**Background**

Hospitals, stations and office lobbies want a robot that patrols set routes and answers visitors' questions. Our buyer is an integrator who fits each robot to one customer's site, so wheeled patrol inspection robots leave us complete but are set up elsewhere. Floors are smooth and indoors, and wet after cleaning.

**Goals**

- Drive at 1.2 m/s on the level and climb 8° ramps.
- Patrol for 8 hours on a 25.6 V supply, at a mean draw of 105 W.
- Stop before a stair edge from full speed, on dry and wet floors.
- Map with a scanner that sees at least 220° round the front.
- Talk to visitors by voice and a 10-inch touch screen.
- Have a friendly head that turns 50° to each side, 25° up and 15° down, and two arms for looks only.
- Let the integrator change the battery or any electronic unit on site with hand tools.

**Constraints**

- At most 1,100 mm high, 700 wide and 800 long. It must turn on the spot within a 1,000 mm circle.
- 60 kg, for two people to lift.
- The customer's docks touch two pads, 60 mm apart and 91 mm above the floor.
- Emergency stop to ISO 13850, between 600 and 1,700 mm above the floor.
- Beside the driven wheels, a gap of at most 35 mm above a flat floor; the guard there takes a 200 N kick.
- The head's support holds 15 N m about its foot.
- 50 robots a year, at a works cost of about €12,000 each. All tooling together may cost €5,000.
- The maker is a sheet-metal shop with a small machine shop. Its tumbler takes pieces up to 300 mm long.

# The design

## What ramps, stairs and feet ask for

I estimate 54 kg for chassis, battery and body and 14 kg for everything that moves: 68 kg. That is over the limit, so I size for 68.

- **Ramp:** 68 × 9.81 × sin 8° = 93 N, plus about 13 N of rolling drag. At an 85 mm wheel radius that is 4.5 N m for each of two wheels.
- **Ramp foot:** supports 500 mm apart leave the middle hanging 250 × tan 4° = 17.5 mm above the floor.
- **Stairs:** the robot must see the edge farther off than it needs to stop.

## Turning within a metre

| Choice | Alternative | Why it loses |
|---|---|---|
| Driven wheels in the middle, casters at four corners | Driven wheels 250 mm farther back | Front corners swing at √(222² + 600²) = 640 mm: a 1,280 mm circle |
| Sprung wheel arms | Rigid axle | Wheels hang 17.5 mm clear at the ramp's foot |
| Motors in the hubs | Geared motors inboard | Only 64 mm lies between tub and tyre |
| Welded sheet shell | Moulded shell | Moulds exceed the €5,000 |
| Scanner on the roof, ahead of the neck | Scanner on the head | It would pan and tilt with the head |
| Neck lean and arms set by hand | Three more servos | Cost, for motions nobody asked for |

The backbone is a steel hat section, 240 mm wide over its walls and 600 long. The battery lies in its front and middle and slides out forward; the motor drive sits on a drawer at the rear.

## Keeping the driven wheels on the floor

Each arm reaches 170 mm from pivot to axle and swings 7.5° down and 5° up. The wheel drops 22 mm, against the 17.5 needed.

The spring is squeezed from 140 to 85 mm at 2.4 N/mm: 132 N. Acting 220 mm from the pivot, it puts 171 N on the tyre; wheel and arm weight bring that to about 215 N.

Over a ramp's crest the arms meet their upper buffers at 15 mm, and the robot rocks slightly on its wheels. I accept this, as it tips by less than 1° either way; keeping all casters down would take 5.9° of upward swing, and the model has 5°.

## Driving, and stopping short of the stairs

The hub motors give 5 N m rated and 12 peak, against 4.5. At 135 rpm they drive 1.2 m/s. Two 6003 bearings carry each hub; at a ramp's crest each wheel bears up to about half the robot, 335 N.

Each wheel has a 6 N m brake that closes when power fails.

- **Dry:** the brakes hold 2 × 6 / 0.085 = 141 N. With 50 ms of delay, the robot stops in 410 mm.
- **Wet, grip 0.3:** braking unloads the trailing arms, so each tyre bears 215 / 1.15 = 187 N. Both hold 112 N, and it stops in 500 mm.

Floor sensors look out under the body and meet the floor 570 mm ahead of the front casters. Down a wet ramp only 112 − 93 = 19 N are left for slowing, so speed is held to 0.3 m/s on slopes. The same limit applies in reverse.

## A body that lifts off in one piece

The sheet shell doesn't carry the neck. A 3 mm plate under the roof leads neck and scanner loads into four posts on the equipment tray. Ten screws from outside free the shell: four in the roof, six in the sides. Its leads part at eight couplers behind the rear service door.

Welded shells vary, so the side rails slide in slots before they are tightened.

The front leans back 45°. The screen's centre is only 404 mm up, so it has to face a standing reader from below.

The roof's ridge is about 520 mm high, too low for the emergency stop. The button therefore sits on the neck, at 690 mm.

## Neck, head and arms

The neck turns between two cheeks and is locked by an M6 screw on each side, 22 mm from its axis. Holding 15 N m at a friction of 0.2 takes 15 / (2 × 0.2 × 0.022) = 1,700 N a screw; an M6 of class 8.8 gives about 9,000.

Both head servos are rated 2 N m and limited to 1 N m, to be gentle on fingers. Tilting takes about 0.4 N m (0.7 kg, 60 mm off the axis). Panning goes through a 26:36 gear pair, which gives 1.4 N m before losses, and two 6805 bearings carry the head.

A spring washer and an acetal disc hold each arm where it is put. Pulled down, it slips until it hangs.

Left free, a raised hand would reach 630 mm, across the scanner's window, which begins at 544. So a 6 mm dowel below each shoulder runs in a groove in the arm and stops the hand at 505 mm. I size it for a lift of 50 N at the fingertips, 0.2 m out: 50 × 0.2 / 0.026 = 385 N on the dowel, and 385 / (6 × 6) = 11 MPa on the nylon.

## What each family is made of

| Pieces | Material | Process | What it asks of the shape |
|---|---|---|---|
| Tub, bulkheads, caster and stop brackets, stays | Mild steel S235, mostly 3 mm | Laser, bend, weld, powder coat | Laps and flanges for welds |
| Corner and centre covers | Steel DC01, 1.5 mm | Laser, bend, tumble | Under 300 mm long |
| Deck, wheel guards, drawer, equipment tray, top plate | Aluminium 5052-H32, 3 mm | Laser, bend | Pressed-in nuts, except in the guards |
| Shells, roof, front panel | 5052-H32, 2 mm | Laser; shells and roof edge-brushed, rolled and welded | Large bend radii |
| Column, cheeks | 5052-H32, mostly 3 mm | Laser, roll, weld | Flat sides, one rolled band |
| Swing arms, pan housing | Aluminium 6061-T6 | Milling | Main seats cut in one set-up |
| Hubs, hub covers | 6061-T6 | Turning, drilling | Seats bored in one chucking |
| Axles, pivot and neck pins | Steel C45 | Turning | Round, with few flats |
| Pan gear, pinion | Brass C360, steel C45 | Hobbing | Free run-out for the hob |
| Tilt yoke | Steel S355, 3 mm | Laser, bend | 6 mm inside radius |
| Arms, hood, head frame, bow tie | PA12 | Nylon powder printing | Powder holes in the hollow arms |

Printing costs more a piece than moulding, but 50 sets a year can't pay for moulds.

Motors, brakes, bearings, casters, battery, sensors, screen, computer and switchgear are bought.

## Power and leads

The pack holds 25.6 × 40 = 1,024 Wh. Halting at 12% leaves 901 Wh, or 8.6 hours at 105 W.

The stop button opens a safety relay, which drops two contactors, closes both brakes and cuts the head servos. A key switch lifts the brakes so that the robot can be pushed. It needs battery charge, so the last 10% is kept for it.

The loom rises through two holes in the deck. The head's leads pass through hollow neck pins, the column and the 13 mm bore of the pan shaft.

## Building and opening it

1. Weld and coat the chassis; fit casters, then wheel arms with their hubs, then springs from above.
2. Put main fuse, brake relays, drawer runners and battery tray into the tub; then fit corner covers, deck and wheel guards.
3. Wire the equipment tray on the bench and bolt it on.
4. Fit out the shell with neck and scanner, lower it, and plug it in.
5. Add pan unit and head, then drawer and battery.

Battery lid and drawer are each held by four screws. The drawer also has two stop screws, which come out from below to remove it.

The inertial unit is screwed to the equipment tray; on the scanner's cap it could only be glued. So near steel and motors its compass isn't used: the heading comes from its gyros and the scanner.

## Verdicts

- **Height:** met; 972 mm of 1,100, and under 1,000 with the face raised.
- **Width, length:** met; 622 of 700 and 718 of 800 mm, over hands and main switch.
- **Turning circle:** met; about 876 mm of 1,000, over the body's rear corners.
- **Mass:** missed; an estimated 68 kg. Without the 10 kg battery it is 58, too near the limit to trust until one has been weighed. The battery travels apart and goes in on site, but before release the buyer must say whether his 60 kg may be counted so. If not, 8 kg must come off the steel chassis; where has to be worked out, and the model doesn't have this saving.
- **Speed:** met on the level, 1.2 m/s at 135 rpm; 0.3 m/s on slopes.
- **8° ramp:** met for torque, 4.5 of 5 N m. At full droop only about 126 N stay on each tyre, so grip at a wet ramp's foot, 2 × 0.3 × 126 = 76 N against about 60 at half the slope, is to be tested.
- **Eight hours:** 8.6 calculated for a new pack; the mean draw is to be tested. A pack that has lost 7% of its capacity falls short, so the buyer must say whether an aged one has to last too; that would take a larger pack.
- **Stair edge:** 410 and 500 mm against 570 calculated; to be tested.
- **Scanner view:** met; 245° at mid-window, against 220. The shoulder stops keep a raised hand at 505 mm, 39 below the window; how they bear a lift of more than 50 N is to be tested.
- **Voice and screen:** 10.1 inches, met; speech to be tested. The screen is low for standing users; whether they can read and touch it must be tried, and if they can't, it has to move up.
- **Head:** met; 60° each way, 30° up, 20° down, against 50, 25 and 15.
- **Dock pads:** met; 60 mm apart, 91 high.
- **Emergency stop:** height met, 690 mm, between 600 and 1,700; the circuit is to be tested against the standard.
- **Wheel gap:** met; 28 mm of 35.
- **200 N kick:** to be tested. Pushed straight in at the guard's lower edge, even one stay alone sees 200 × 25.5 / 30 = 170 MPa, against 235 for S235. But the guard's middle may touch the hub cap, 4.5 mm behind it: its bending has to be worked out, and if it touches, the guard must stand farther out.
- **Neck, 15 N m:** to be tested.
- **Service with hand tools:** missed in part; mostly screws and plugs, but the wheel encoders are glued in place. An encoder is changed together with its wheel and motor, a dearer spare; to be tried on a first robot. The buyer must say whether he takes these as one unit; if not, the encoder's read head needs screws, which the model lacks.
- **Cost and tooling:** not costed; a priced parts list must be held against €12,000 and €5,000 before release. Sheet metal, printing and the hand-set neck and arms serve it.

design.py (build123d, millimetres) builds the pieces and their assembly, and ends with product, the parts list, where each made piece names the folder of its shop programs. Its other words: bodies: what moves as one, the first standing still; joins: how the copies of a body hold; joints: a tree, each at 0 in the pose drawn; stops: copies that meet at the end of a range; couples: gears, screws, belts and cables; rolls: how it runs on the floor; springs: their two ends; cables: drawn only; order: each copy with the way it comes from, and how far; show: about six seconds of the product at work; along: threaded on before the wire is fixed; yearly: how many are made in a year; spec: the ratings, loads, sizes and flows of such a product; drives: what moves each axis. Part 1 of 5:

FILE: design.py
"""Wheeled patrol and guide robot. It faces -y, so its left side is +x; the origin is on the floor between the drive wheels."""

from math import acos, atan2, copysign, cos, degrees, pi, radians, sin, sqrt, tan

from build123d import *


# ---------------------------------------------------------------- sizes

PITCH = {2.5: 0.45, 3: 0.5, 4: 0.7, 5: 0.8, 6: 1, 8: 1.25}  # ISO coarse threads
CLEAR = {2.5: 2.9, 3: 3.4, 4: 4.5, 5: 5.5, 6: 6.6, 8: 9}  # ISO 273 medium
CLINCH = {3: (4.2, 6.3, 1.5), 4: (5.4, 7.9, 2), 5: (6.4, 8.7, 2), 6: (8.7, 11, 4)}  # shank, body, height
PANEL_HOLE = 22.3  # IEC 60947-5-1 cut-out for 22 mm devices
COVER_T, SKIN_T, FRAME_T = 1.5, 2, 3  # sheet gauges; each bends at one thickness inside, unless a radius is named
EDGE_BREAK = 0.3  # on the cut edges of sheet that a hand meets

# Chassis
GROUND_CLEAR, DECK_Z = 55, 222
TUB_X, TUB_Y = 120, 300  # half width and half length
TUB_FLOOR, TUB_TOP = GROUND_CLEAR + FRAME_T, DECK_Z - FRAME_T
BULKHEAD_X, DECK_X, TUB_EDGE = 172, 173.5, 166
BULKHEAD_Y = TUB_Y + FRAME_T
DECK_PLAY = 1  # from each end of the deck to the corner covers' feet
BOX_X, BOX_DEPTH = 87, 45  # centre covers
NOSE_Y = BULKHEAD_Y + BOX_DEPTH + COVER_T
BOX_SCREWS = [(x, z) for x in (-72, 72) for z in (71, 206)]
GUARD_IN, GUARD_KNEE, GUARD_OUT, GUARD_ANGLE = 116, 222, 274.5, 30
GUARD_END_Y = NOSE_Y - (GUARD_OUT - GUARD_KNEE) * tan(radians(GUARD_ANGLE))
GUARD_SCREWS = [(103, 80), (103, 195)]
GUARD_TAB_Z, GUARD_TAB_H = 122, 28
GUARD_RETURN, HEM_L, HEM_GAP, HEM_RELIEF = 14, 7, 1.5, 2  # the corner covers' outer edge is turned back and hemmed
SONAR_X, SONAR_Z = 150, 200
SKIRT_X, SKIRT_SCREW_Z = DECK_X + COVER_T, 203
SKIRT_SCREWS = [(y, SKIRT_SCREW_Z) for y in (-280, -60, 60, 280)]
FENDER_X, FENDER_Y, FENDER_ROOT, FENDER_END = 241, 98, 142, 175  # the wheel guards: inner face, its half length, root and end of the feet
FENDER_LOW, FENDER_HIGH, FENDER_GUSSET, FENDER_TOP, FENDER_HOLE = 28, 112, 150, 215, 8.5
STAY_Y, STAY_Z, STAY_W, STAY_ROOT = 160, 40, 20, 98
FENDER_UPPER, FENDER_LOWER = ([(y, z) for y in (-STAY_Y, STAY_Y)] for z in (SKIRT_SCREW_Z, STAY_Z))  # screws
WIDE_WASHER = (4.3, 20, 1.25)  # covers a hole that takes up a weldment's scatter
BAY_X, BAY_TOP, LID_X, LID_WING = 83, 197, 91, (110, 102, 173)  # service openings and their lids
LID_SCREWS = [(x, z) for x in (-100, 100) for z in (115, 160)]
LID_Y, TONGUE_X, TONGUE_Z, DRAWER_X, DRAWER_Y = BULKHEAD_Y + FRAME_T, 62, 62, 84, (122, 288)
DRAWER_LUG, DRAWER_PLAY = (89, 15), 0.5  # reach and length of the lugs that meet the stop screws
RUNNER, RUNNER_AT = (24, 170, 12), (92, 210)
RUNNER_SCREWS, RUNNER_STOP = [(5, -70), (5, 70)], (-5.3, 55)  # from the runner's middle
CONTROLLER_Z, CONTROLLER_SCREWS = 158, [(x, z) for x in (-45, 45) for z in (-32, 32)]
DOCK_Z, DOCK_SCREWS, DOCK_PLUG = 91, [(-45, 0), (45, 0)], (0, 13)
SADDLE_YS, SADDLE_Z, SADDLE = (-210, -20, 100), 186, (26, 48, 8)  # cable saddles on the tub's walls
CONTACT_X, CONTACT = 30, (36, 22)  # charging pads
SENSOR_WAY_Y, SENSOR_WAY_Z = 262, 190  # leads into the tub
LOOM_WAYS = [(-96, 262), (96, 262)]  # through deck and floor
LOOM_HOLE, SMALL_HOLE = 40, 22  # grommet seats

# Casters
CASTER_X, CASTER_Y, CASTER_TOP = 230, 250, 102
CASTER_D, CASTER_TRAIL = 75, 25
CASTER_PLATE, CASTER_SCREWS = (60, 2.5), [(x, y) for x in (-24, 24) for y in (-24, 24)]

# Suspension
WHEEL_R, TRACK, TYRE_W, TYRE_BORE = 85, 410, 42, 136.5
ARM_REACH, SWING = 170, (-7.5, 5)  # pivot to axle; degrees of droop and bump: the wheel drops 22 mm, and the foot of an 8 degree ramp asks for 17.5
ARM_X, ARM_W = 141, 26
PIVOT_D, PIVOT_FLANGE, PIVOT_PCD, BUSH_D, DOUBLER_T = 16, 6.4, 40, 20, 5
TAIL_LOW, TAIL_HIGH, TAIL_END = 23, 39, ARM_REACH + 100  # from the pivot
SPRING_Y, SPRING_OD, SPRING_WIRE, SPRING_COILS, SPRING_FREE, SEAT_T = 50, 32, 3, 14, 140, 5
SPRING_Z = WHEEL_R + TAIL_HIGH + SEAT_T
SPRING_FITTED = TUB_TOP - SEAT_T - SPRING_Z
SPRING_WAY, SPRING_CAP, SPRING_CAP_PITCH = 34, (28, 72), 56
STOP_Y, STOP_LOW, STOP_HIGH, BUFFER_H = 88, 57.8, 162.5, 15
BRAKE_WAY, MOTOR_WAY, TRIM_L = (-60, 150), (0, 100), 38
CLAMP_PITCH, CLAMP = 32, (25, 48, 10)

# Hub drive, along the axle from the hub's mouth
HUB_X = (TRACK - TYRE_W) / 2
RIM_D, RING_D, COVER_PCD, BRAKE_PCD = 140, 124, 132, 56
AXLE_D, AXLE_BORE, AXLE_FLAT, COLLAR_D, STATOR_BORE, STATOR_FLAT, LEAD_HOLE = 17, 9, 6.3, 22, 20, 9, 5
AXLE_END, ARM_Z = -58, ARM_X - HUB_X
SHANK_D, BRAKE_BORE, BRAKE_RING_T, MANDREL_DEPTH = 15, 24, 3, 12
BRAKE_Z = ARM_Z + ARM_W / 2
LID_T, SPIGOT_H, WEB_D, WEB_H, BOSS_D, BOSS_H, RELIEF_D, SEAL_D = 4, 5, 72, 8, 46, 11, 30, 25
TYRE_KEY = (135, 19, 27)  # the rim's groove: root, from, to
COLLAR_END, HUB_FLOOR, RING_END, HUB_END = 18, 37, 33, 51
LEAD_Z = (BOSS_H + COLLAR_END) / 2
O_RING, O_GROOVE = (121, 1.5), (121.7, 1.5, 3.5)  # groove: root, from, to
WHEEL_SEAT, JOURNAL_D, WAVE_GAP = 34.98, 16.98, 0.7  # 35 N7 and 17 g6: the outer ring turns under the load
B6003, B6805, B688 = (17, 35, 10, 22.8), (25, 37, 7, 28.8), (8, 16, 5, 10.6)  # bore, outside, width, inner ring

# Battery bay
BATTERY, BATTERY_Y = (160, 350, 130), -60
STRAP_YS, STRAP_X, STRAP_W, STRAP_PLAY = (-188, 55), 98, 30, 1
TRAY_LIP = 120
PAD, PAD_FITTED, PAD_Z = (110, 22, 10), 7, 81
BATTERY_Z = TUB_FLOOR + COVER_T

# Body
BODY_X, BODY_R, BODY_LOW = 270, 35, 229
BODY_BACK = 345
FRONT_FOOT, FRONT_ANGLE, FRONT_L = (-341, 241), 45, 394
ROOF_ANGLE, ROOF_L, TAIL_ANGLE, ROOF_R = 15, 268, 26, 25
FRONT = Plane((0, *FRONT_FOOT), (1, 0, 0), (0, -sin(radians(FRONT_ANGLE)), cos(radians(FRONT_ANGLE))))
ROOF = Plane(FRONT.from_local_coords((0, FRONT_L, -SKIN_T)), (1, 0, 0), (0, sin(radians(ROOF_ANGLE)), cos(radians(ROOF_ANGLE))))
SLOPE = Plane(ROOF.from_local_coords((0, ROOF_L, 0)), (1, 0, 0), (0, sin(radians(TAIL_ANGLE)), cos(radians(TAIL_ANGLE))))
BACK = Plane((0, BODY_BACK, 0), (-1, 0, 0), (0, 1, 0))
SEAM, SEAM_GAP = [(140, 98), (185, 127), (185, 332), (140, 363)], 5
SCREEN_V, BEZEL, SCREEN_LIT = 230, (284, 190, 5), (217, 136)
SCREEN_CASE, VESA = (266, 168, 34), 75  # VESA MIS-D 75
GRILLE_V, GRILLE_PITCH, GRILLE_W, GRILLE = 349, 8.4, 3.5, (23, 17, 4, 35, 24, 11, 4, 3, 3)
WING_STUDS = [(s * x, v) for s in (-1, 1) for x, v in ((188, 70), (205, 230), (205, 365))]
BRACKET_STUDS = [(s * 163, SCREEN_V + v) for s in (-1, 1) for v in (-35, 35)]
AUDIO_STUDS = [(s * 88, GRILLE_V) for s in (-1, 1)]
CHIN_STUDS = [(s * 120, 40) for s in (-1, 1)]
STUD_FLANGE, STUD_HOLE = 5.5, 6
STRIP_YS, STRIP_Z, STRIP_W, STRIP_T = (145, 310), 360, 30, 1.5
DOOR, DOOR_Z, DOOR_WAY = (350, 116), 300, (300, 94)
DOOR_SCREWS = [(x, z) for x in (-164, 164) for z in (-35, 35)]
FAN_X, FAN, FAN_PITCH = 85, 80, 71.5
ANTENNA_AT, ANTENNA_STUD = (-128, 100), 14
SWITCH_X, SWITCH_ZS, SWITCH_WAY = 215, (274, 318), 36

# Body frame
RAIL, RAIL_W, RAIL_L, RAIL_YS, RAIL_BOLT_X = 20, 15, 298, (-215, -45, 215), 138
FLOOR_Z = DECK_Z + RAIL + FRAME_T
FLOOR_X, FLOOR_REAR, UPSTAND_Y, UPSTAND = 262, 332, 340, (60, 100)
SHELL_RAIL_L, SHELL_RAIL_FOOT, SHELL_RAIL_H, SHELL_RAIL_LIP, SHELL_PLAY = 470, 25, 30, (15, 30), 2.5  # the lip: length and angle
SHELL_RAIL_SCREWS = [(252, y) for y in (-170, 0, 170)]
SHELL_SCREWS = [(y, FLOOR_Z + 16) for y in (-215, 0, 215)]
POST, POST_X, POST_YS = 20, 160, (0, 170)
TOP_X, TOP_FROM, TOP_TO, TOP_FLANGE = 178, 18, 258, 28
BOARD_AT, BOARD, BOARD_R, BOARD_T, BOARD_LIFT = (0, 268), (140, 90), 3, 1.6, 9
BOARD_SCREWS = [(x, y) for x in (-65, 0, 65) for y in (-40, 40)]
BOARD_PLUGS = {"in": (-50, -28), "eyes": (46, -28), "24 V": (-54, 29), "12 V": (-33, 29), "controller": (-12, 29), "19 V": (12, 29), "amplifier": (33, 29), "router": (54, 29)}
COUPLER_Y, COUPLER_Z, COUPLER_PITCH = POST_YS[1] + POST / 2 + SKIN_T, 329, 32
COUPLERS = {name: COUPLER_PITCH * k for name, k in zip(("antenna", "signals", "camera", "microphones", "screen", "lidar", "supplies", "stop"), (-4, -3, -2, -1, 1, 2, 3, 4))}

# Floor sensors. They look through the gap under the body and meet the floor at x 315, y 795:
# 60 outside the casters and 570 ahead of them. From 1.2 m/s, with 50 ms of delay, the brakes stop the robot in 410 on a dry floor (grip 0.6) and in 500 on a wet one (0.3).
DROP_AT, DROP_SPLAY, DROP_DIP = (142, 263), 18, 26
DROP, DROP_PITCH, DROP_UP, DROP_WAY = (32, 22, 12), 24, 25, 28
DROP_FOOT, DROP_LEG, DROP_SCREWS = 24, 38, [(-9, -14), (9, -14)]

# Arms
SHOULDER, ARM_GAP, UPPER_T, ARM_T, ARM_WALL = (-60, 433), 6, 25, 35, 3
SHOULDER_R, UPPER_ARM, UPPER_DROP, FOREARM, FOREARM_RISE, FOREARM_W = 35, 92, 45, 128, 25, 78
FINGER_GAP, FINGER_L, THUMB, ARM_EDGE = 8, 45, 30, 4.5
ARM_POSE = {"left": 8, "right": 0}  # degrees down
SLEEVE_D, SHOULDER_PLATE = 12, (90, 4, 30)  # the plate: diameter, thickness, drop
SHOULDER_SPRING = (13, 24, 2.5)  # bore, outside, fitted height
SHOULDER_RANGE, SHOULDER_GROOVE = (-20, 100), 7  # degrees down, so that the hand stays 39 below the lidar's window; depth of the stop's groove
SHOULDER_PIN_D, SHOULDER_PIN_R = 6, 26  # the arm's stop, a dowel below the shoulder
SHOULDER_PIN = (SHOULDER[0], SHOULDER[1] - SHOULDER_PIN_R)

# Lidar
LIDAR_Y, LIDAR_Z, LIDAR_D = -5, 531, 101
LIDAR_BASE, LIDAR_WINDOW, LIDAR_CAP = 13, 49, 14
LIDAR_FLUTES, FLUTE_R, FLUTE_DEPTH = 60, 8, 0.3
LIDAR_DOWEL = (0, 44.45)  # 3.5 inch dowel circle
PEDESTAL_W, PEDESTAL_FRONT, PEDESTAL_REAR = 54, -16, 55
HEEL_SCREWS = [(x, u) for x in (-17, 17) for u in (134, 162)]
TOE_U, TOE, TOE_PITCH = 26, (134, 14), 116  # the pedestal's front foot
TOE_SCREWS = [(x, TOE_U) for x in (-TOE_PITCH / 2, TOE_PITCH / 2)]
PEDESTAL_SCREWS = HEEL_SCREWS + TOE_SCREWS
LIDAR_WAY = (0, 195)

# Neck; the column's sizes run from the root axis
NECK_Y, NECK_Z, NECK_RANGE = 185, 600, 10
CHEEK_IN, CHEEK_OUT, CHEEK_R = 64, 121, 48
CHEEK_FRONT, CHEEK_REAR = 40, 65  # degrees from level
FOOT_T, FOOT_X, FOOT_U = 4, (45, 140), (50, 252)
FOOT_SCREWS = [(x, u) for x in (55, 130) for u in (75, 172)]
CHEEK_WAY = ((CHEEK_IN + CHEEK_OUT) / 2, 175)
HATCH_D, HATCH_PCD, CAP_D = 58, 72, 84
COLUMN_X, COLUMN_Y, COLUMN_H = 50, 35, 190
SPACER_D, SPACER_T, SPACER_PCD, LOCK_R = 62, 12, 46, 22
NECK_PIN_D, NECK_PIN_PITCH, NECK_PIN_L, NECK_PIN_HEAD, NECK_PIN_HEX, LOCK_WASHER_T = 20, 1.5, 18, (30, 5), 12, 1.5
COLUMN_SCREW_Z = 154
SPACER_SPIGOT = (24, 1.5)
NECK_SOCKET, NECK_SOCKET_Z = (14, 30, 14), -32
STOP_Z, STOP_BOX, STOP_WALL, STOP_STUDS = 90, (56, 56, 46), 3, [(0, -38), (0, 38)]  # the stop button's housing

# Pan unit
HOUSING_X, HOUSING_LOW, LUG_X, LUG_Y, LUG_LOW, LUG_LEAD = 24, 160, 15, 22, 145, 1
HOUSING_PLAY = 2  # to the column's other three walls: the welded box holds 1 mm
HOUSING_FRONT = COLUMN_Y - FRAME_T
HOUSING_REAR = HOUSING_FRONT - HOUSING_PLAY
SEAT_Z, HOUSING_BORE = 162, 32
CAP_SCREWS = [(x, y) for x in (-18, 18) for y in (-25, 25)]
LUG_SCREWS = [(x, y) for x in (-10, 10) for y in (-26, 26)]
LUG_DOWELS, LUG_DOWEL_DEPTH = [(5, 26), (-5, -26)], 3.5
DOWEL_SLOT, DOWEL_LINE = 4, degrees(atan2(*LUG_DOWELS[0][::-1]))  # the front dowel's slot: its length, and the line through both dowels
PAN_STOP_R, PAN_STOP_D, PAN_RANGE, PAN_BORE, PAN_FLANGE = 25, 6, 60, 13, (42, 5)
PAN_SEAT, PAN_JOURNAL, PAN_FLOAT = 36.98, 24.98, 0.15  # 37 N7 and 25 g6; the shaft hangs on the upper bearing
DOWEL_GRIP = 0.02
YOKE_Z, YOKE_PCD, GEAR_PCD = 198.5, 34, 19
YOKE_BEND_R = 2 * FRAME_T  # inside radius for S355
MODULE, GEAR_TEETH, PINION_TEETH, GEAR_Z, GEAR_W, BACKLASH = 1, 36, 26, 149, 8, 0.1
PINION_ANGLE, PINION_BORE, GEAR_RECESS = -10, 4, B6805[0] + 0.02
PINION_TURN = PINION_ANGLE + 180 / PINION_TEETH  # a gap faces the gear's tooth
BEARING_SPACER = (33, B6805[1] - 0.1)
PINION_AT = tuple(MODULE * (GEAR_TEETH + PINION_TEETH) / 2 * f(radians(PINION_ANGLE)) for f in (cos, sin))
HORN_D, HORN_H, HORN_PCD = 20, 7, 14
HORN_PILOT, SERVO_PILOT = (8, 2), (22, 1.5)  # diameter and height
SERVO_SCREWS = [(x, y) for x in (-9, 9) for y in (16, 28)]
TILT_Z, EAR_X, EAR_W, TILT_RANGE = 230, 46, 32, (-30, 20)
TILT_STOP_R, TILT_NOTCH_R = (37, 47), 34  # the head's stop lugs, from and to; the floor of the yoke's notches
TILT_LUG, TILT_HORN, TILT_PAST = 16, 14, 2  # degrees: a lug's width, a horn's width, and how far the stops lie past the range

# Bow tie and head; the head's sizes run from the tilt axis
TIE_Y, TIE_Z, TIE_DROOP, KNOT = -54, 215, 13, (34, 30, 16)
TIE_WING = [(12, 21, 10), (30, 27, 12), (50, 36, 16), (66, 41, 19), (75, 41, 17), (81, 39, 8)]  # distance, height, thickness
HEAD_X, HEAD_FRONT, HEAD_LOW, HEAD_TOP, HEAD_R = 121, -88, 4, 142, 18
HEAD_BACK, HOOD_WALL, HOOD_RISE = 52, 3, 20
RIM_SIDE, RIM_TOP, RIM_T, FACE_T = 14.5, 17, 4, 3
FACE_Y = HEAD_FRONT + RIM_T + FACE_T
EYE_X, EYE_Z, EYE_R, EYE_W, EYE_GAP, EYE_PLAY = 59, 78, 45, 7, 12, 0.2
DIFFUSER = (34, 48, 2)  # flange radii and thickness
HEAD_FLOOR, HEAD_SEAT, EYE_BOARD_Y, EYE_BOARD, EYE_PCD = 28, 32, -70.5, (44, 91), 58
EYE_PLUG = (14.5, 25)
HOOD_SCREWS = [(x, y) for x in (-110, 110) for y in (-40, 25)]
HOOD_SLOT = (4.2, 3.6)  # ISO 273 coarse, drawn out across the head for the two prints' shrinkage
CAMERA_SCREWS = [(-10, 10), (10, -10)]

# Bought electrical units: case, pitch of the M4 holes in its mounting ears, places
UNITS = {
    "Servo drive": ((130, 90, 32), (142, 70), (0, 240)),
    "Contactor": ((44, 44, 56), (0, 56), (-55, 157), (55, 157)),
    "Precharge module": ((50, 44, 28), (0, 56), (0, 157)),
    "Main fuse": ((26, 50, 28), (0, 62), (-101, -256)),
    "Brake relay": ((26, 56, 30), (0, 68), (101, -81), (-101, -81)),
    "Charge guard": ((50, 44, 28), (0, 56), (-208, 195)),
    "Battery guard": ((62, 44, 28), (74, 0), (0, 178)),
    "Negative busbar": ((44, 66, 14), (0, 78), (208, 198)),
    "Braking resistor": ((30, 56, 16), (0, 68), (-208, -19)),
    "Converter 24 V": ((48, 48, 22), (0, 60), (212, -19), (212, -105)),
    "Computer": ((190, 130, 55), (202, 100), (0, 75)),
    "Router": ((70, 100, 26), (50, 112), (-206, 85)),
    "Converter 19 V": ((74, 74, 32), (58, 86), (-135, -130)),
    "Converter 12 V": ((74, 110, 32), (58, 122), (135, -130)),
    "Safety relay": ((45, 100, 75), (0, 112), (218, 85)),
    "Amplifier": ((50, 64, 20), (0, 76), (-212, -105)),
    "Inertial unit": ((40, 40, 16), (52, 0), (0, -110)),
}
DRAWER_UNITS, TUB_UNITS, EAR_T = ("Servo drive", "Contactor", "Precharge module"), ("Main fuse", "Brake relay"), 2
UNIT_Z = {**dict.fromkeys(UNITS, FLOOR_Z), **dict.fromkeys(DRAWER_UNITS, TONGUE_Z + FRAME_T), **dict.fromkeys(TUB_UNITS, TUB_FLOOR)}
FLOOR_UNITS = [name for name in UNITS if UNIT_Z[name] == FLOOR_Z]
RETURNS = ("battery", "drive", "board", "charger", "guard", "release")  # a stud each, on the busbar
PLUG_H, SMALL_PLUG = 10, (8, 4.5)  # the small plugs of the head's leads pass the neck pins and the pan shaft
TOP_PLUGS = {
    "Servo drive": {"plus": (30, 33), "minus": (52, 33), "left motor": (54, -33), "left brake": (34, -33), "right motor": (-54, -33), "right brake": (-34, -33), "can": (-30, 33),
                    "enable": (-52, 33), "resistor": (12, 33)},
    "Contactor": {"in": (-9, 9), "out": (9, -9), "coil": (9, 9), "mirror": (-9, -9)},
    "Precharge module": {"in": (-12, -12), "out": (12, -12), "enable": (-12, 12), "coil": (12, 12)},
    "Charge guard": {"dock": (12, -12), "socket": (-12, 12), "plus": (-12, -12), "minus": (12, 12)},
    "Main fuse": {"in": (0, -14), "tap": (0, 0), "out": (0, 14)},
    "Battery guard": {"in": (-19, 8), "out": (19, 8), "minus": (0, -12)},
    "Negative busbar": {name: (22 * (k % 2 - 0.5), 22 * (1 - k // 2)) for k, name in enumerate(RETURNS)},
    "Braking resistor": {"lead": (0, 18)},
    "Converter 24 V": {"in": (-11, 14), "out": (11, 14)},
    "Brake relay": {"release": (0, -21), "supply": (0, -7), "drive": (0, 7), "brake": (0, 21)},
    "Router": {"supply": (0, -36), "lan": (-12, 36), "antenna": (14, 36)},
    "Converter 19 V": {"in": (-12, 26), "out": (12, 26)},
    "Converter 12 V": {"in": (-22, -44), "screen": (0, -44), "lidar": (-24, 44), "servos": (-8, 44), "left fan": (8, 44), "right fan": (24, 44)},
    "Safety relay": {name: (22 * (k % 2 - 0.5), 14 * (k // 2 - 3))
                     for k, name in enumerate(("head in", "supply", "head out", "key", "status", "feedback", "coil 1", "coil 2", "brakes", "enable", "stop", "reset", "socket"))},
    "Amplifier": {"supply": (-12, 22), "line": (12, -22), "speaker": (12, 22)},
    "Inertial unit": {"usb": (0, 12)},
}
STUDS = {"Negative busbar": RETURNS, "Battery guard": ("in", "out"), "Contactor": ("in", "out")}  # M5, for ring lugs; the other leads end in plugs
COMPUTER_FRONT = {**{name: (COUPLERS[name], 38) for name in ("camera", "microphones", "screen", "lidar")}, "imu": (0, 38), "supply": (-80, 18), "audio": (-48, 18), "servo bus": (80, 18)}
COMPUTER_REAR = {"router": (-75, 40), "chassis": (60, 40)}
BATTERY_PLUGS = {"plus": (-60, 85), "can": (25, 85), "minus": (60, 85)}
CONTROLLER_PLUGS = [(s * x, z) for z in (16, 0, -16) for s in (1, -1) for x in (42, 27, 12)]

SIDES = {"left": 1, "right": -1}
CORNERS = [(sx, sy) for sy in (-1, 1) for sx in (1, -1)]
UP, DOWN, FORE, AFT = Vector(0, 0, 1), Vector(0, 0, -1), Vector(0, -1, 0), Vector(0, 1, 0)
CUT = Mode.SUBTRACT


# ---------------------------------------------------------------- features

def polar(r, angle, centre=(0, 0)):
    return centre[0] + r * cos(radians(angle)), centre[1] + r * sin(radians(angle))


def circle_of(pcd, count, start=0, centre=(0, 0)):
    return [polar(pcd / 2, start + 360 * k / count, centre) for k in range(count)]


def grid(pitch, centre=(0, 0)):
    return sorted({(centre[0] + i * pitch[0] / 2, centre[1] + j * pitch[1] / 2) for i in (-1, 1) for j in (-1, 1)})


def both(points):
    """The points and their mirror images across the centre line."""
    return [(s * u, v) for s in (1, -1) for u, v in points]


def symmetric(half):
    """The corners of one half of an outline, and those of its mirror image."""
    return half + [(-u, *rest) for u, *rest in half[::-1]]


def across(y):
    """The upright plane at y, with x and z as its coordinates; it faces forward."""
    return Plane.XZ.offset(-y)


def block(x0, x1, y0, y1, z0, z1, r=0, mode=Mode.ADD, plane=Plane.XY):
    """A block between two corners, with its upright edges rounded."""
    with BuildSketch(plane.offset(z0)) as base:
        with Locations(((x0 + x1) / 2, (y0 + y1) / 2)):
            RectangleRounded(abs(x1 - x0), abs(y1 - y0), r) if r else Rectangle(abs(x1 - x0), abs(y1 - y0))
    extrude(base.sketch, z1 - z0, mode=mode)


def pad(size, centre, z0, z1, r=0, mode=Mode.ADD, plane=Plane.XY):
    block(centre[0] - size[0] / 2, centre[0] + size[0] / 2, centre[1] - size[1] / 2, centre[1] + size[1] / 2, z0, z1, r, mode, plane)


def bosses(points, d, z0, z1, plane=Plane.XY, mode=Mode.ADD):
    with Locations(*[plane.location * Pos(u, v, (z0 + z1) / 2) for u, v in points]):
        Cylinder(d / 2, abs(z1 - z0), mode=mode)


def holes(points, d, z0, z1, plane=Plane.XY):
    bosses(points, d, z0, z1, plane, CUT)


def tapped(points, d, depth, plane):
    """Blind threads that go down from the plane, drilled three pitches deeper."""
    holes(points, d, -depth, 0, plane)
    holes(points, d - PITCH[d], -depth - 3 * PITCH[d], 0, plane)


def outline(points, plane=Plane.XY):
    """A sketch through corners (u, v), or (u, v, radius) where they are rounded."""
    with BuildSketch(plane) as sketch:
        corners = [p[:2] for p in points]
        area = sum(a[0] * b[1] - a[1] * b[0] for a, b in zip(corners, corners[1:] + corners[:1]))
        Polygon(*(corners if area > 0 else corners[::-1]), align=None)
        for u, v, r in (p for p in points if len(p) > 2 and p[2]):
            fillet(sketch.vertices().sort_by_distance((u, v, 0))[0], r)
    return sketch.sketch


def beside(line, gap):
    """A line of corners shifted to its left."""
    points = [Vector(p[:2]) for p in line]
    normals = [UP.cross(b - a).normalized() for a, b in zip(points, points[1:])]
    shifted = [p + (m + n) * (gap / (1 + m.dot(n))) for p, m, n in zip(points, normals[:1] + normals, normals + normals[-1:])]
    return [(p.X, p.Y) for p in shifted]


def fold(line, t, plane, z0, z1, r=None):
    """Sheet that lies to the left of a line of corners and is bent at each of them, from z0 to z1 off the plane."""
    r = r or t
    turns = [0, *((b[0] - a[0]) * (c[1] - b[1]) - (b[1] - a[1]) * (c[0] - b[0]) for a, b, c in zip(line, line[1:], line[2:])), 0]
    near = [(*p, turn and r + t * (turn > 0)) for p, turn in zip(line, turns)]
    far = [(*p, turn and r + t * (turn < 0)) for p, turn in zip(beside(line, t), turns)]
    extrude(outline(near + far[::-1], plane.offset(z0)), z1 - z0)


def turned(profile, mode=Mode.ADD):
    """A profile of (diameter, z), turned about z."""
    revolve(outline([(d / 2, *rest) for d, *rest in profile], Plane.XZ), Axis.Z, mode=mode)


def hexagon(flats, z0, z1, mode=Mode.ADD):
    extrude(outline(circle_of(flats / cos(pi / 6), 6), Plane.XY.offset(z0)), z1 - z0, mode=mode)


def arc_slot(centre, r, middle, half, width, z0, z1, plane=Plane.XY):
    with BuildSketch(plane.offset(z0)) as slot:
        with BuildLine(mode=Mode.PRIVATE):
            arc = CenterArc(centre, r, middle - half, 2 * half)
        SlotArc(arc, width)
    extrude(slot.sketch, z1 - z0, dir=plane.z_dir, mode=CUT)


def slots(centres, length, width, z0, z1, angle=0, plane=Plane.XY, mode=CUT):
    with BuildSketch(plane.offset(z0)) as sketch:
        with Locations(*centres):
            SlotOverall(length, width, rotation=angle) if length > width else Circle(length / 2)
    extrude(sketch.sketch, z1 - z0, mode=mode)


def brushed(sheet, t, free=lambda point: True):
    """A sheet too large to tumble, whose blank was brushed: its free edges are broken on both faces."""
    with BuildPart() as piece:
        add(sheet)
        normals = {}
        for face in piece.faces():
            for edge in face.edges():
                normals.setdefault(edge, []).append(face.normal_at(edge @ 0.5))
        square = [edge for edge, pair in normals.items() if pair[0].get_angle(pair[-1]) > 30]
        chamfer([edge for edge in square if edge.length > t + EDGE_BREAK and not edge.is_closed and free(edge @ 0.5)], EDGE_BREAK)
    return piece.part


def unit_screws(*names):
    return [p for name in names for place in UNITS[name][2:] for p in grid(UNITS[name][1], place)]


def runner_holes(*points):
    return both([(RUNNER_AT[0] + x, RUNNER_AT[1] + y) for x, y in points])


def gear_teeth(teeth):
    """An involute spur gear of 20 degrees, with a tooth on +x."""
    pitch_r, pressure = MODULE * teeth / 2, radians(20)
    base, tip, root = pitch_r * cos(pressure), pitch_r + MODULE, pitch_r - 1.25 * MODULE
    involute = lambda r: tan(acos(min(base / r, 1))) - acos(min(base / r, 1))
    half = lambda r: degrees((pi * MODULE / 2 - BACKLASH) / (2 * pitch_r) + involute(pitch_r) - involute(r))
    flank = (root, pitch_r - 0.1 * MODULE, tip)
    with BuildSketch() as gear:
        with BuildLine():
            for k in range(teeth):
                at = 360 * k / teeth
                ThreePointArc(*[polar(r, at - half(r)) for r in flank])
                ThreePointArc(*[polar(tip, at + s * half(tip)) for s in (-1, 0, 1)])
                ThreePointArc(*[polar(r, at + half(r)) for r in flank[::-1]])
                ThreePointArc(polar(root, at + half(root)), polar(root, at + 180 / teeth), polar(root, at + 360 / teeth - half(root)))
        make_face()
    return gear.sketch


# ---------------------------------------------------------------- chassis

def tub_sheet():
    """The backbone: a hat section that holds the battery and carries the swing arms."""
    inside, edge = TUB_X - FRAME_T, TUB_EDGE
    with BuildPart() as tub:
        fold([(edge, TUB_TOP), (inside, TUB_TOP), (inside, TUB_FLOOR), (-inside, TUB_FLOOR), (-inside, TUB_TOP), (-edge, TUB_TOP)], FRAME_T, Plane.XZ, -TUB_Y, TUB_Y)
        walls, floor, flanges = (-TUB_X, TUB_X, Plane.YZ), (GROUND_CLEAR, TUB_FLOOR), (TUB_TOP - FRAME_T, TUB_TOP)
        holes([(-ARM_REACH, WHEEL_R)], PIVOT_D + 0.2, *walls)
        holes(circle_of(PIVOT_PCD, 4, 45, (-ARM_REACH, WHEEL_R)), CLEAR[5], *walls)
        for s in (-1, 1):
            block(s * (TUB_X - 12), s * (TUB_X + 5), -SMALL_HOLE / 2, SMALL_HOLE / 2, GROUND_CLEAR, MOTOR_WAY[1], 3, CUT)
            block(s * (TUB_X - 10), s * (ARM_X + SPRING_WAY / 2), SPRING_Y - SPRING_WAY / 2, SPRING_Y + SPRING_WAY / 2, TUB_TOP - 10, TUB_TOP, 4, CUT)
        holes([MOTOR_WAY, BRAKE_WAY, *both([(SENSOR_WAY_Y, SENSOR_WAY_Z)])], SMALL_HOLE, *walls)
        holes(both([(STRAP_X, y) for y in STRAP_YS]), CLINCH[5][0], *floor)
        holes(unit_screws(*TUB_UNITS), CLINCH[4][0], *floor)
        holes(runner_holes(*RUNNER_SCREWS, RUNNER_STOP), CLEAR[4], *floor)
        for s in (-1, 1):
            pad((BATTERY[0] - 30, BATTERY[1] / 2 - 20), (0, BATTERY_Y + s * BATTERY[1] / 4), *floor, 10, CUT)
        holes(both([(RAIL_BOLT_X, y) for y in RAIL_YS]), CLINCH[6][0], *flanges)
        holes(both(grid((0, SPRING_CAP_PITCH), (ARM_X, SPRING_Y))), CLINCH[5][0], *flanges)
    return tub.part


def make_tub():
    return brushed(tub_sheet(), FRAME_T)


def make_bulkhead():
    """Frames each end of the tub, and carries lid and corner covers."""
    half = [(TUB_X, GROUND_CLEAR, 3), (TUB_X, CASTER_TOP, 3), (BULKHEAD_X, CASTER_TOP, 3), (BULKHEAD_X, TUB_TOP)]
    through = (0, FRAME_T, Plane.XZ)
    with BuildPart() as plate:
        extrude(outline(symmetric(half), Plane.XZ), FRAME_T)
        block(-BAY_X, BAY_X, 0, BAY_TOP, 0, FRAME_T, 4, CUT, Plane.XZ)
        block(-DRAWER_LUG[0] - 1, DRAWER_LUG[0] + 1, 0, TONGUE_Z + 8, 0, FRAME_T, 2, CUT, Plane.XZ)
        holes(LID_SCREWS + both(GUARD_SCREWS), CLINCH[4][0], *through)
        holes([p for p in BOX_SCREWS if p[1] > BAY_TOP], 10, *through)
        holes(both([(SONAR_X, SENSOR_WAY_Z + 5)]), SMALL_HOLE, *through)
    return plate.part


def lid():
    """Closes a bulkhead's opening and carries a centre cover; its tongue reaches into the tub."""
    wing, low, high = LID_WING
    half = [(TONGUE_X + 2, TONGUE_Z + 9), (TONGUE_X + 2, GROUND_CLEAR + 2), (LID_X, GROUND_CLEAR + 2, 3), (LID_X, low), (wing, low, 3), (wing, high, 3), (LID_X, high), (LID_X, TUB_TOP - 2, 3)]
    extrude(outline(symmetric(half), across(-BULKHEAD_Y)), FRAME_T)
    holes(LID_SCREWS, CLEAR[4], 0, FRAME_T, across(-BULKHEAD_Y))
    holes(BOX_SCREWS, CLINCH[4][0], 0, FRAME_T, across(-BULKHEAD_Y))


PAD_Y = BATTERY_Y - BATTERY[1] / 2 - PAD_FITTED


def make_battery_lid():
    """Its tongue presses a foam pad on the pack, which slides out once the lid is off."""
    with BuildPart() as plate:
        fold([(-LID_Y, TONGUE_Z + 12), (-LID_Y, TONGUE_Z), (PAD_Y, TONGUE_Z), (PAD_Y, PAD_Z + PAD[1] / 2 + 1)], FRAME_T, Plane.YZ, -TONGUE_X, TONGUE_X)
        lid()
    return plate.part


def make_drive_drawer():
    """The rear lid, drawn facing forward; drive, contactors, controller and charging block come out with it."""
    wall, shelf = (0, FRAME_T, across(-BULKHEAD_Y)), (TONGUE_Z, TONGUE_Z + FRAME_T)
    with BuildPart() as drawer:
        fold([(-LID_Y, TONGUE_Z + 12), (-LID_Y, TONGUE_Z), (-DRAWER_Y[1], TONGUE_Z)], FRAME_T, Plane.YZ, -TONGUE_X, TONGUE_X)
        block(-DRAWER_X, DRAWER_X, -DRAWER_Y[1], -DRAWER_Y[0], *shelf, 3)
        block(-DRAWER_LUG[0], DRAWER_LUG[0], -DRAWER_Y[0] - DRAWER_LUG[1], -DRAWER_Y[0], *shelf, 3)
        lid()
        holes([(-x, -y) for x, y in unit_screws(*DRAWER_UNITS)], CLINCH[4][0], *shelf)
        holes([(x, CONTROLLER_Z + z) for x, z in CONTROLLER_SCREWS] + [(x, DOCK_Z + z) for x, z in DOCK_SCREWS], CLEAR[4], *wall)
        pad((110, 50), (0, CONTROLLER_Z), 0, FRAME_T, 4, CUT, wall[2])
        pad((26, 16), (DOCK_PLUG[0], DOCK_Z + DOCK_PLUG[1]), 0, FRAME_T, 3, CUT, wall[2])
    return drawer.part


RUNNER_GROOVE = (DRAWER_LUG[0] + DRAWER_PLAY - RUNNER_AT[0], TONGUE_Z - DRAWER_PLAY - TUB_FLOOR, FRAME_T + 2 * DRAWER_PLAY)  # root, lower wall, width


def make_drawer_runner():
    """Its groove carries the drawer's shelf and holds it down. A screw across the groove stops the drawer after 125 mm; the same piece serves both sides."""
    root, low, wide = RUNNER_GROOVE
    with BuildPart() as runner:
        pad(RUNNER, (0, 0), 0, RUNNER[2])
        block(-RUNNER[0], root, -RUNNER[1], RUNNER[1], low, low + wide, mode=CUT)
        holes(RUNNER_SCREWS + grid((0, 2 * RUNNER_STOP[1]), (RUNNER_STOP[0], 0)), 4, 0, RUNNER[2])
    return runner.part


def make_pivot_doubler():
    """Takes the pivot pin's moment off the tub's wall and up to its flange."""
    low, high = TUB_FLOOR + 6 - WHEEL_R, TUB_TOP - 9 - WHEEL_R
    with BuildPart() as plate:
        extrude(outline(symmetric([(36, low, 4), (36, 30, 20), (10, high, 4)]), Plane.YZ), DOUBLER_T / 2, both=True)
        holes(circle_of(PIVOT_PCD, 4, 45), CLEAR[5], -DOUBLER_T, DOUBLER_T, Plane.YZ)
    return plate.part


def make_caster_bracket():
    """An outrigger channel; its end flange steadies the corner cover."""
    root, end, half, high = TUB_X - CASTER_X, GUARD_OUT - COVER_T - CASTER_X, TUB_Y - CASTER_Y, 32
    with BuildPart() as bracket:
        fold([(-half, high), (-half, 0), (half, 0), (half, high)], FRAME_T, Plane.YZ, root, end - 9)
        fold([(0, 0), (end, 0), (end, high)], FRAME_T, Plane.XZ, 9 - half, half - 9)
        holes(CASTER_SCREWS, CLEAR[6], 0, FRAME_T)
        holes([(0, GUARD_TAB_Z - CASTER_TOP)], CLINCH[4][0], end - FRAME_T, end, Plane.YZ)
    return bracket.part


def make_stop_bracket():
    """Holds the bump and droop buffers of a swing arm."""
    low, high, reach = STOP_LOW - FRAME_T, STOP_HIGH + FRAME_T, ARM_X - TUB_X
    with BuildPart() as bracket:
        fold([(reach + 13, high), (0, high), (0, low), (reach + 13, low)], FRAME_T, Plane.XZ, -13, 13)
        holes([(reach, 0)], CLINCH[6][0], low, high)
    return bracket.part


def make_deck():
    """Closes the tub; the skirts and wheel guards are screwed to its flanges."""
    low, through = SKIRT_SCREW_Z - 10, (TUB_TOP, DECK_Z)
    with BuildPart() as deck:
        fold([(DECK_X, low), (DECK_X, DECK_Z), (-DECK_X, DECK_Z), (-DECK_X, low)], FRAME_T, Plane.XZ, 2 - TUB_Y, TUB_Y - 2)
        block(-TUB_EDGE, TUB_EDGE, DECK_PLAY - BULKHEAD_Y, BULKHEAD_Y - DECK_PLAY, *through, 3)
        holes(both([(RAIL_BOLT_X, y) for y in RAIL_YS]), CLEAR[6], *through)
        holes(SKIRT_SCREWS + FENDER_UPPER, CLINCH[4][0], -DECK_X, DECK_X, Plane.YZ)
        for spring in both([(ARM_X, SPRING_Y)]):
            pad((SPRING_CAP[0] + 5, SPRING_CAP[1] + 4), spring, *through, 4, CUT)
        holes(LOOM_WAYS, LOOM_HOLE, *through)
    return deck.part


def skirt_sheet():
    """Covers the suspension; it has an arch for the brake and a notch for each caster."""
    half = [(TUB_Y - 2, DECK_Z - 4, 3), (TUB_Y - 2, 138, 3), (196, 138, 10), (178, 120, 10), (178, GROUND_CLEAR, 3)]
    with BuildPart() as skirt:
        extrude(outline(symmetric(half), Plane.YZ.offset(DECK_X)), COVER_T)
        slots([(0, 40)], 210, 92, DECK_X, SKIRT_X, 90, Plane.YZ)
        holes(SKIRT_SCREWS + FENDER_UPPER, CLEAR[4], DECK_X, SKIRT_X, Plane.YZ)
    return skirt.part


def make_skirt():
    return brushed(skirt_sheet(), COVER_T)


def wheel_guard_sheet():
    """Fences the tyre's track between the casters, down to below a toe cap; its slanted ends push a foot aside. Above the hub the flank stays open."""
    end, root, knee = Vector(SKIRT_X, FENDER_END), Vector(SKIRT_X, FENDER_ROOT), Vector(FENDER_X, FENDER_Y)
    along, length, stub = (knee - root).normalized(), (knee - root).length, 12
    half = [tuple(p)[:2] for p in (end, root, knee)]
    with BuildPart() as guard:
        fold([*half, (FENDER_X, 0)], FRAME_T, Plane.XY, FENDER_LOW, FENDER_HIGH)
        fold([*half[:2], tuple(root + along * stub)[:2]], FRAME_T, Plane.XY, FENDER_HIGH, FENDER_TOP)
        gusset = [(stub, FENDER_HIGH), (length - stub / 2, FENDER_HIGH), (stub, FENDER_GUSSET)]
        extrude(outline(gusset, Plane(root, along, along.cross(UP))), -FRAME_T)
        fillet(guard.edges().filter_by(Axis.X).group_by(Axis.Y)[-1], 5)
        mirror(about=Plane.XZ)
        holes(FENDER_UPPER + FENDER_LOWER, FENDER_HOLE, SKIRT_X, SKIRT_X + FRAME_T, Plane.YZ)
    return guard.part


def make_wheel_guard():
    return brushed(wheel_guard_sheet(), FRAME_T)


def make_guard_stay():
    """Lapped under the tub; it takes a kick on the wheel guard."""
    with BuildPart() as stay:
        fold([(SKIRT_X, FENDER_LOW), (SKIRT_X, GROUND_CLEAR), (STAY_ROOT, GROUND_CLEAR)], FRAME_T, Plane.XZ, -STAY_W / 2, STAY_W / 2)
        holes([(0, STAY_Z)], CLINCH[4][0], SKIRT_X - FRAME_T, SKIRT_X, Plane.YZ)
    return stay.part


FACET = Plane(((GUARD_KNEE + GUARD_OUT) / 2, -(NOSE_Y + GUARD_END_Y) / 2, SONAR_Z), (cos(radians(GUARD_ANGLE)), sin(radians(GUARD_ANGLE)), 0), (sin(radians(GUARD_ANGLE)), -cos(radians(GUARD_ANGLE)), 0))


def make_corner_cover_a():
    """The faceted guard at the front left and rear right; it is open behind, and carries two ultrasonic sensors. Its outer edge is turned back and hemmed, above and below its tab."""
    foot, edge, wall = -BULKHEAD_Y - COVER_T, GUARD_RETURN - GUARD_END_Y, (GUARD_OUT - COVER_T, GUARD_OUT)
    low, high, hem = GUARD_TAB_Z - GUARD_TAB_H / 2, GUARD_TAB_Z + GUARD_TAB_H / 2, HEM_GAP + 2 * COVER_T
    with BuildPart() as guard:
        fold([(BOX_X + 6, foot), (GUARD_IN, foot), (GUARD_IN, -NOSE_Y), (GUARD_KNEE, -NOSE_Y), (GUARD_OUT, -GUARD_END_Y), (GUARD_OUT, edge)], COVER_T, Plane.XY, GROUND_CLEAR, DECK_Z)
        pad((12 - CASTER_Y - edge, GUARD_TAB_H), ((12 - CASTER_Y + edge) / 2, GUARD_TAB_Z), *wall, plane=Plane.YZ)
        fillet(guard.edges().filter_by(Axis.X).group_by(Axis.Y)[-1], 5)
        for z0, z1 in ((GROUND_CLEAR, low - HEM_RELIEF), (high + HEM_RELIEF, DECK_Z)):
            with BuildSketch(Plane.XY.offset(z0)):
                with Locations((GUARD_OUT - hem / 2, edge)):
                    Circle(hem / 2)
                    Circle(HEM_GAP / 2, mode=CUT)
                    Rectangle(hem, hem, align=(Align.CENTER, Align.MAX), mode=CUT)
                with Locations((GUARD_OUT - hem, edge)):
                    Rectangle(COVER_T, HEM_L, align=(Align.MIN, Align.MAX))
            extrude(amount=z1 - z0)
        slots([(edge, low - HEM_RELIEF / 2), (edge, high + HEM_RELIEF / 2)], 3 * HEM_RELIEF, HEM_RELIEF, *wall, plane=Plane.YZ)
        block(0, LID_WING[0] + 1, LID_WING[1] - 2, LID_WING[2] + 2, 0, COVER_T, 2, CUT, across(-BULKHEAD_Y))
        holes(GUARD_SCREWS, CLEAR[4], 0, COVER_T, across(-BULKHEAD_Y))
        holes([(-CASTER_Y, GUARD_TAB_Z)], CLEAR[4], GUARD_OUT - COVER_T, GUARD_OUT, Plane.YZ)
        holes([(SONAR_X, SONAR_Z)], PANEL_HOLE, -COVER_T, 0, across(-NOSE_Y))
        holes([(0, 0)], PANEL_HOLE, -COVER_T - 1, 1, FACET)
    return guard.part


def make_corner_cover_b():
    return mirror(make_corner_cover_a(), Plane.YZ)


def centre_cover(windows):
    """A pan with open corners that stands on four spacers."""
    low, high, deep, notch = GROUND_CLEAR, DECK_Z, BOX_DEPTH + 0.5, 9
    with BuildPart() as pan:
        fold([(-BOX_X, deep), (-BOX_X, 0), (BOX_X, 0), (BOX_X, deep)], COVER_T, Plane.XY, low + notch, high - notch)
        fold([(deep, high), (0, high), (0, low), (deep, low)], COVER_T, Plane.YZ, notch - BOX_X, BOX_X - notch)
        holes(BOX_SCREWS, CLEAR[4], -COVER_T, 0, Plane.XZ)
        for centre in windows:
            pad((CONTACT[0] + 8, CONTACT[1] + 8), centre, -COVER_T, 0, 4, CUT, Plane.XZ)
    return pan.part


def make_front_cover():
    return centre_cover([])


def make_rear_cover():
    return centre_cover(both([(CONTACT_X, DOCK_Z)]))

def make_battery_tray():
    """The pack slides along it up to its lip, which meets the handle of a pack that is turned end for end; its ears lie under the straps."""
    lip = BATTERY_Y + BATTERY[1] / 2 + COVER_T
    with BuildPart() as tray:
        fold([(5 - TUB_Y, 0), (lip, 0), (lip, TRAY_LIP)], COVER_T, Plane.YZ, -BATTERY[0] / 2, BATTERY[0] / 2)
        pad((90, 70), (0, TRAY_LIP / 2), 0, COVER_T, 10, CUT, across(lip))
        for y in STRAP_YS:
            pad((2 * STRAP_X + 18, STRAP_W), (0, y), 0, COVER_T, 3)
            holes(both([(STRAP_X, y)]), CLEAR[5], 0, COVER_T)
    return tray.part


def make_battery_strap():
    """A hoop that guides the pack and keeps it down."""
    half, high, foot = BATTERY[0] / 2 + STRAP_PLAY + COVER_T, BATTERY[2] + STRAP_PLAY + COVER_T, STRAP_X + 9
    with BuildPart() as strap:
        fold(symmetric([(foot, COVER_T), (half, COVER_T), (half, high)]), COVER_T, Plane.XZ, -STRAP_W / 2, STRAP_W / 2)
        holes(both([(STRAP_X, 0)]), CLEAR[5], 0, COVER_T)
    return strap.part


def make_battery_pad():
    with BuildPart() as foam:
        pad(PAD[:2], (0, 0), 0, PAD[2], 2)
    return foam.part


# ---------------------------------------------------------------- suspension and hub drive

ARM_SOLE = 0.5 - AXLE_FLAT
ARM_OUTLINE = [(-18, -20, 17), (ARM_REACH - 28, ARM_SOLE, 20), (ARM_REACH + 26, ARM_SOLE, 3), (ARM_REACH + 36, TAIL_LOW, 8), (TAIL_END, TAIL_LOW, 1), (TAIL_END, TAIL_HIGH, 1),
               (ARM_REACH + 10, TAIL_HIGH, 20), (-18, 17, 17)]
BRAKE_BOLTS = [polar(BRAKE_PCD / 2, angle, (ARM_REACH, 0)) for angle in (30, 150)]
CLAMP_SCREWS = grid((0, CLAMP_PITCH), (0, ARM_REACH))


def make_swing_arm():
    """Pivot, axle saddle and a tail for spring and buffers; the same piece serves both sides."""
    half = ARM_W / 2
    with BuildPart() as arm:
        extrude(outline(ARM_OUTLINE, Plane.YZ), half, both=True)
        slots([(ARM_REACH, -10)], SHANK_D + 20, SHANK_D, -half, half, 90, Plane.YZ)
        holes([(0, 0)], BUSH_D, -half, half, Plane.YZ)
        chamfer(arm.edges().filter_by(GeomType.CIRCLE).filter_by(lambda e: abs(e.radius - BUSH_D / 2) < 0.01 and e.is_closed), 0.4)
        holes(BRAKE_BOLTS, CLEAR[4], -half, half, Plane.YZ)
        tapped(CLAMP_SCREWS, 6, 12, Plane((0, 0, ARM_SOLE), (-1, 0, 0), DOWN))
        holes([(0, ARM_REACH + SPRING_Y)], CLEAR[5], TAIL_LOW, TAIL_HIGH)
    return arm.part


def make_axle_clamp():
    """Bears on the axle's flat, which takes the motor's torque."""
    with BuildPart() as clamp:
        pad(CLAMP, (0, 0), -CLAMP[2], 0)
        holes(grid((0, CLAMP_PITCH)), CLEAR[6], -CLAMP[2], 0)
    return clamp.part


CLIP_Z = ARM_X + ARM_W / 2 + 1.6 - TUB_X
PIVOT_PIN = [(PIVOT_D - 1, -2.5), (PIVOT_D, -2), (PIVOT_D, 0), (55, 0), (56, 0.5), (56, PIVOT_FLANGE - 0.5), (55, PIVOT_FLANGE), (PIVOT_D - 0.04, PIVOT_FLANGE), (PIVOT_D - 0.04, 40), (PIVOT_D - 2, 41)]
CLIP_GROOVE = (12, CLIP_Z, CLIP_Z + 1.35)  # DIN 6799


def grooved(root, z0, z1):
    turned([(root, z0), (root + 12, z0), (root + 12, z1), (root, z1)], CUT)


def solid(profile):
    return [(0, profile[0][1]), *profile, (0, profile[-1][1])]


def make_pivot_pin():
    with BuildPart() as pin:
        turned(solid(PIVOT_PIN))
        grooved(*CLIP_GROOVE)
        holes(circle_of(PIVOT_PCD, 4, 45), 5, 0, PIVOT_FLANGE)
    return pin.part


SPRING_SEAT = [(32, 0), (32, SEAT_T), (SPRING_OD - 2 * SPRING_WIRE - 0.6, SEAT_T), (SPRING_OD - 2 * SPRING_WIRE - 0.6, 8), (19, 15)]


def make_spring_seat():
    with BuildPart() as seat:
        turned(solid(SPRING_SEAT))
        holes([(0, 0)], 5, 0, SPRING_SEAT[-1][1])
    return seat.part


def make_suspension_spring():
    """2.4 N/mm, fitted 55 mm short. With the wheel's own weight the tyre bears 215 N, and 126 N at full droop: the braked wheels carry 64% of the robot.
    The front casters stay down up to 7.5 N m a wheel; speeding up on an 8 degree ramp takes 5.9.
    Its lower seat tilts with the arm, so it bows to the rear in droop and to the front in bump."""
    return make_ring(SPRING_OD - 2 * SPRING_WIRE, SPRING_OD, 0, SPRING_FITTED)


def make_spring_cap():
    """Carries the upper seat. Its two long screws catch while the spring is still free, and draw it down."""
    with BuildPart() as plate:
        pad(SPRING_CAP, (0, 0), 0, FRAME_T, 4)
        holes([(0, 0), *grid((0, SPRING_CAP_PITCH))], CLEAR[5], 0, FRAME_T)
    return plate.part


AXLE_TIP = HUB_FLOOR + B6003[2]
STATOR_SEAT, SEAT_END = STATOR_BORE - 0.04, HUB_FLOOR - WAVE_GAP
AXLE_STEP = BRAKE_Z + BRAKE_RING_T
AXLE_INNER = [(SHANK_D - 1, AXLE_END), (SHANK_D - 0.02, AXLE_END + 0.5), (SHANK_D - 0.02, AXLE_STEP), (AXLE_D - 0.7, AXLE_STEP), (JOURNAL_D, AXLE_STEP + 1.5), (JOURNAL_D, BOSS_H), (COLLAR_D, BOSS_H)]
AXLE_OUTER = [(STATOR_SEAT, COLLAR_END), (STATOR_SEAT, SEAT_END - 0.3), (STATOR_BORE - 0.6, SEAT_END), (JOURNAL_D, SEAT_END), (JOURNAL_D, AXLE_TIP - 1), (AXLE_D - 1.2, AXLE_TIP)]
AXLE_FLATS = [(AXLE_FLAT, ARM_Z - CLAMP[0] / 2 - 0.4, ARM_Z + CLAMP[0] / 2 + 0.4), (STATOR_FLAT - 0.02, COLLAR_END + 0.5, HUB_FLOOR + 2)]


def make_axle():
    """Fixed and hollow: the phase leads enter it by one cross hole, the sensors' lead by the other. The seal passes clear over its shank,
    and the thread in its tip takes the mandrel that guides the rotor over the stator."""
    with BuildPart() as axle:
        turned(solid([*AXLE_INNER, (COLLAR_D, COLLAR_END), *AXLE_OUTER]))
        holes([(0, 0)], AXLE_BORE, AXLE_END, COLLAR_END)
        holes([(0, LEAD_Z)], LEAD_HOLE, -COLLAR_D, COLLAR_D, Plane.YZ)
        tapped([(0, 0)], 6, MANDREL_DEPTH, Plane.XY.offset(AXLE_TIP))
        for depth, z0, z1 in AXLE_FLATS:
            block(depth, COLLAR_D, -COLLAR_D, COLLAR_D, z0, z1, mode=CUT)
    return axle.part


BRAKE_RING = [(BRAKE_BORE - 0.06, 0), (BRAKE_BORE - 0.06, BRAKE_RING_T - 0.4), (BRAKE_BORE - 0.9, BRAKE_RING_T)]
BRAKE_RING_BORE = SHANK_D + 0.02


def make_brake_ring():
    """Centres the brake's magnet, and lies between the swing arm and the axle's step. It is faced to give 0.3 mm of air gap, and stays with its wheel."""
    with BuildPart() as ring:
        turned(solid(BRAKE_RING))
        holes([(0, 0)], BRAKE_RING_BORE, 0, BRAKE_RING_T)
    return ring.part


HUB_OUTSIDE = [(RIM_D - 1, 0), (RIM_D, 0.5), (RIM_D, TYRE_W - 1), (RIM_D - 2, TYRE_W), (54, TYRE_W), (46, HUB_END - 1), (44, HUB_END)]
HUB_INSIDE = [(RING_D + 1, 0), (RING_D, 0.9), (RING_D, RING_END), (RING_D - 8, RING_END), (RING_D - 8, HUB_FLOOR), (B6003[1] + 1, HUB_FLOOR), (WHEEL_SEAT, HUB_FLOOR + 0.5),
              (WHEEL_SEAT, AXLE_TIP), (RELIEF_D, AXLE_TIP), (RELIEF_D, AXLE_TIP + 1)]
HUB_BORE = 25  # closed by a cap; a puller reaches the axle through it


def make_hub():
    """The rotor's shell and the rim in one."""
    with BuildPart() as hub:
        turned([*HUB_OUTSIDE, (HUB_BORE, HUB_END), (HUB_BORE, AXLE_TIP + 1), *HUB_INSIDE[::-1]])
        grooved(*TYRE_KEY)
        tapped(circle_of(COVER_PCD, 6), 4, 10, Plane((0, 0, 0), (1, 0, 0), DOWN))
    return hub.part


COVER_OUTSIDE = [(RIM_D - 1, -LID_T), (RIM_D, 0.5 - LID_T), (RIM_D, 0), (RING_D - 0.04, 0), (RING_D - 0.04, SPIGOT_H - 0.5), (RING_D - 1, SPIGOT_H), (WEB_D, SPIGOT_H), (WEB_D, WEB_H),
                 (BOSS_D, WEB_H), (BOSS_D, BOSS_H - 0.5), (BOSS_D - 1, BOSS_H)]
COVER_INSIDE = [(B6003[1] + 1, BOSS_H), (WHEEL_SEAT, BOSS_H - 0.5), (WHEEL_SEAT, BOSS_H - B6003[2]), (RELIEF_D, BOSS_H - B6003[2]), (RELIEF_D, 0), (SEAL_D, 0),
                (SEAL_D, 0.5 - LID_T), (SEAL_D + 1, -LID_T)]


def make_hub_cover():
    """The brake's threads are blind, so that no hole passes the seals by."""
    with BuildPart() as cover:
        turned(COVER_OUTSIDE + COVER_INSIDE)
        grooved(*O_GROOVE)
        holes(circle_of(COVER_PCD, 6), CLEAR[4], -LID_T, 0)
        tapped(circle_of(BRAKE_PCD, 3, 30), 4, 8, Plane((0, 0, -LID_T), (1, 0, 0), DOWN).rotated((0, 0, 180)))
    return cover.part


# ---------------------------------------------------------------- body frame

def make_riser_rail():
    with BuildPart() as rail:
        pad((RAIL_L, RAIL_W), (0, 0), 0, RAIL)
        holes(both([(RAIL_BOLT_X, 0)]), CLEAR[6], 0, RAIL)
    return rail.part


def drop_frame(sx, sy):
    """On the body floor, at the bend of a floor sensor's bracket; its y points the way that the sensor looks."""
    return Pos(sx * DROP_AT[0], sy * DROP_AT[1], FLOOR_Z) * Rot(0, 0, 90 - 90 * sy - sx * sy * DROP_SPLAY)


def beam_ways(y):
    """Where the floor sensors' beams cross the body's front or back at that distance from the middle."""
    return [s * (DROP_AT[0] + (y - DROP_AT[1]) * tan(radians(DROP_SPLAY))) for s in (-1, 1)]
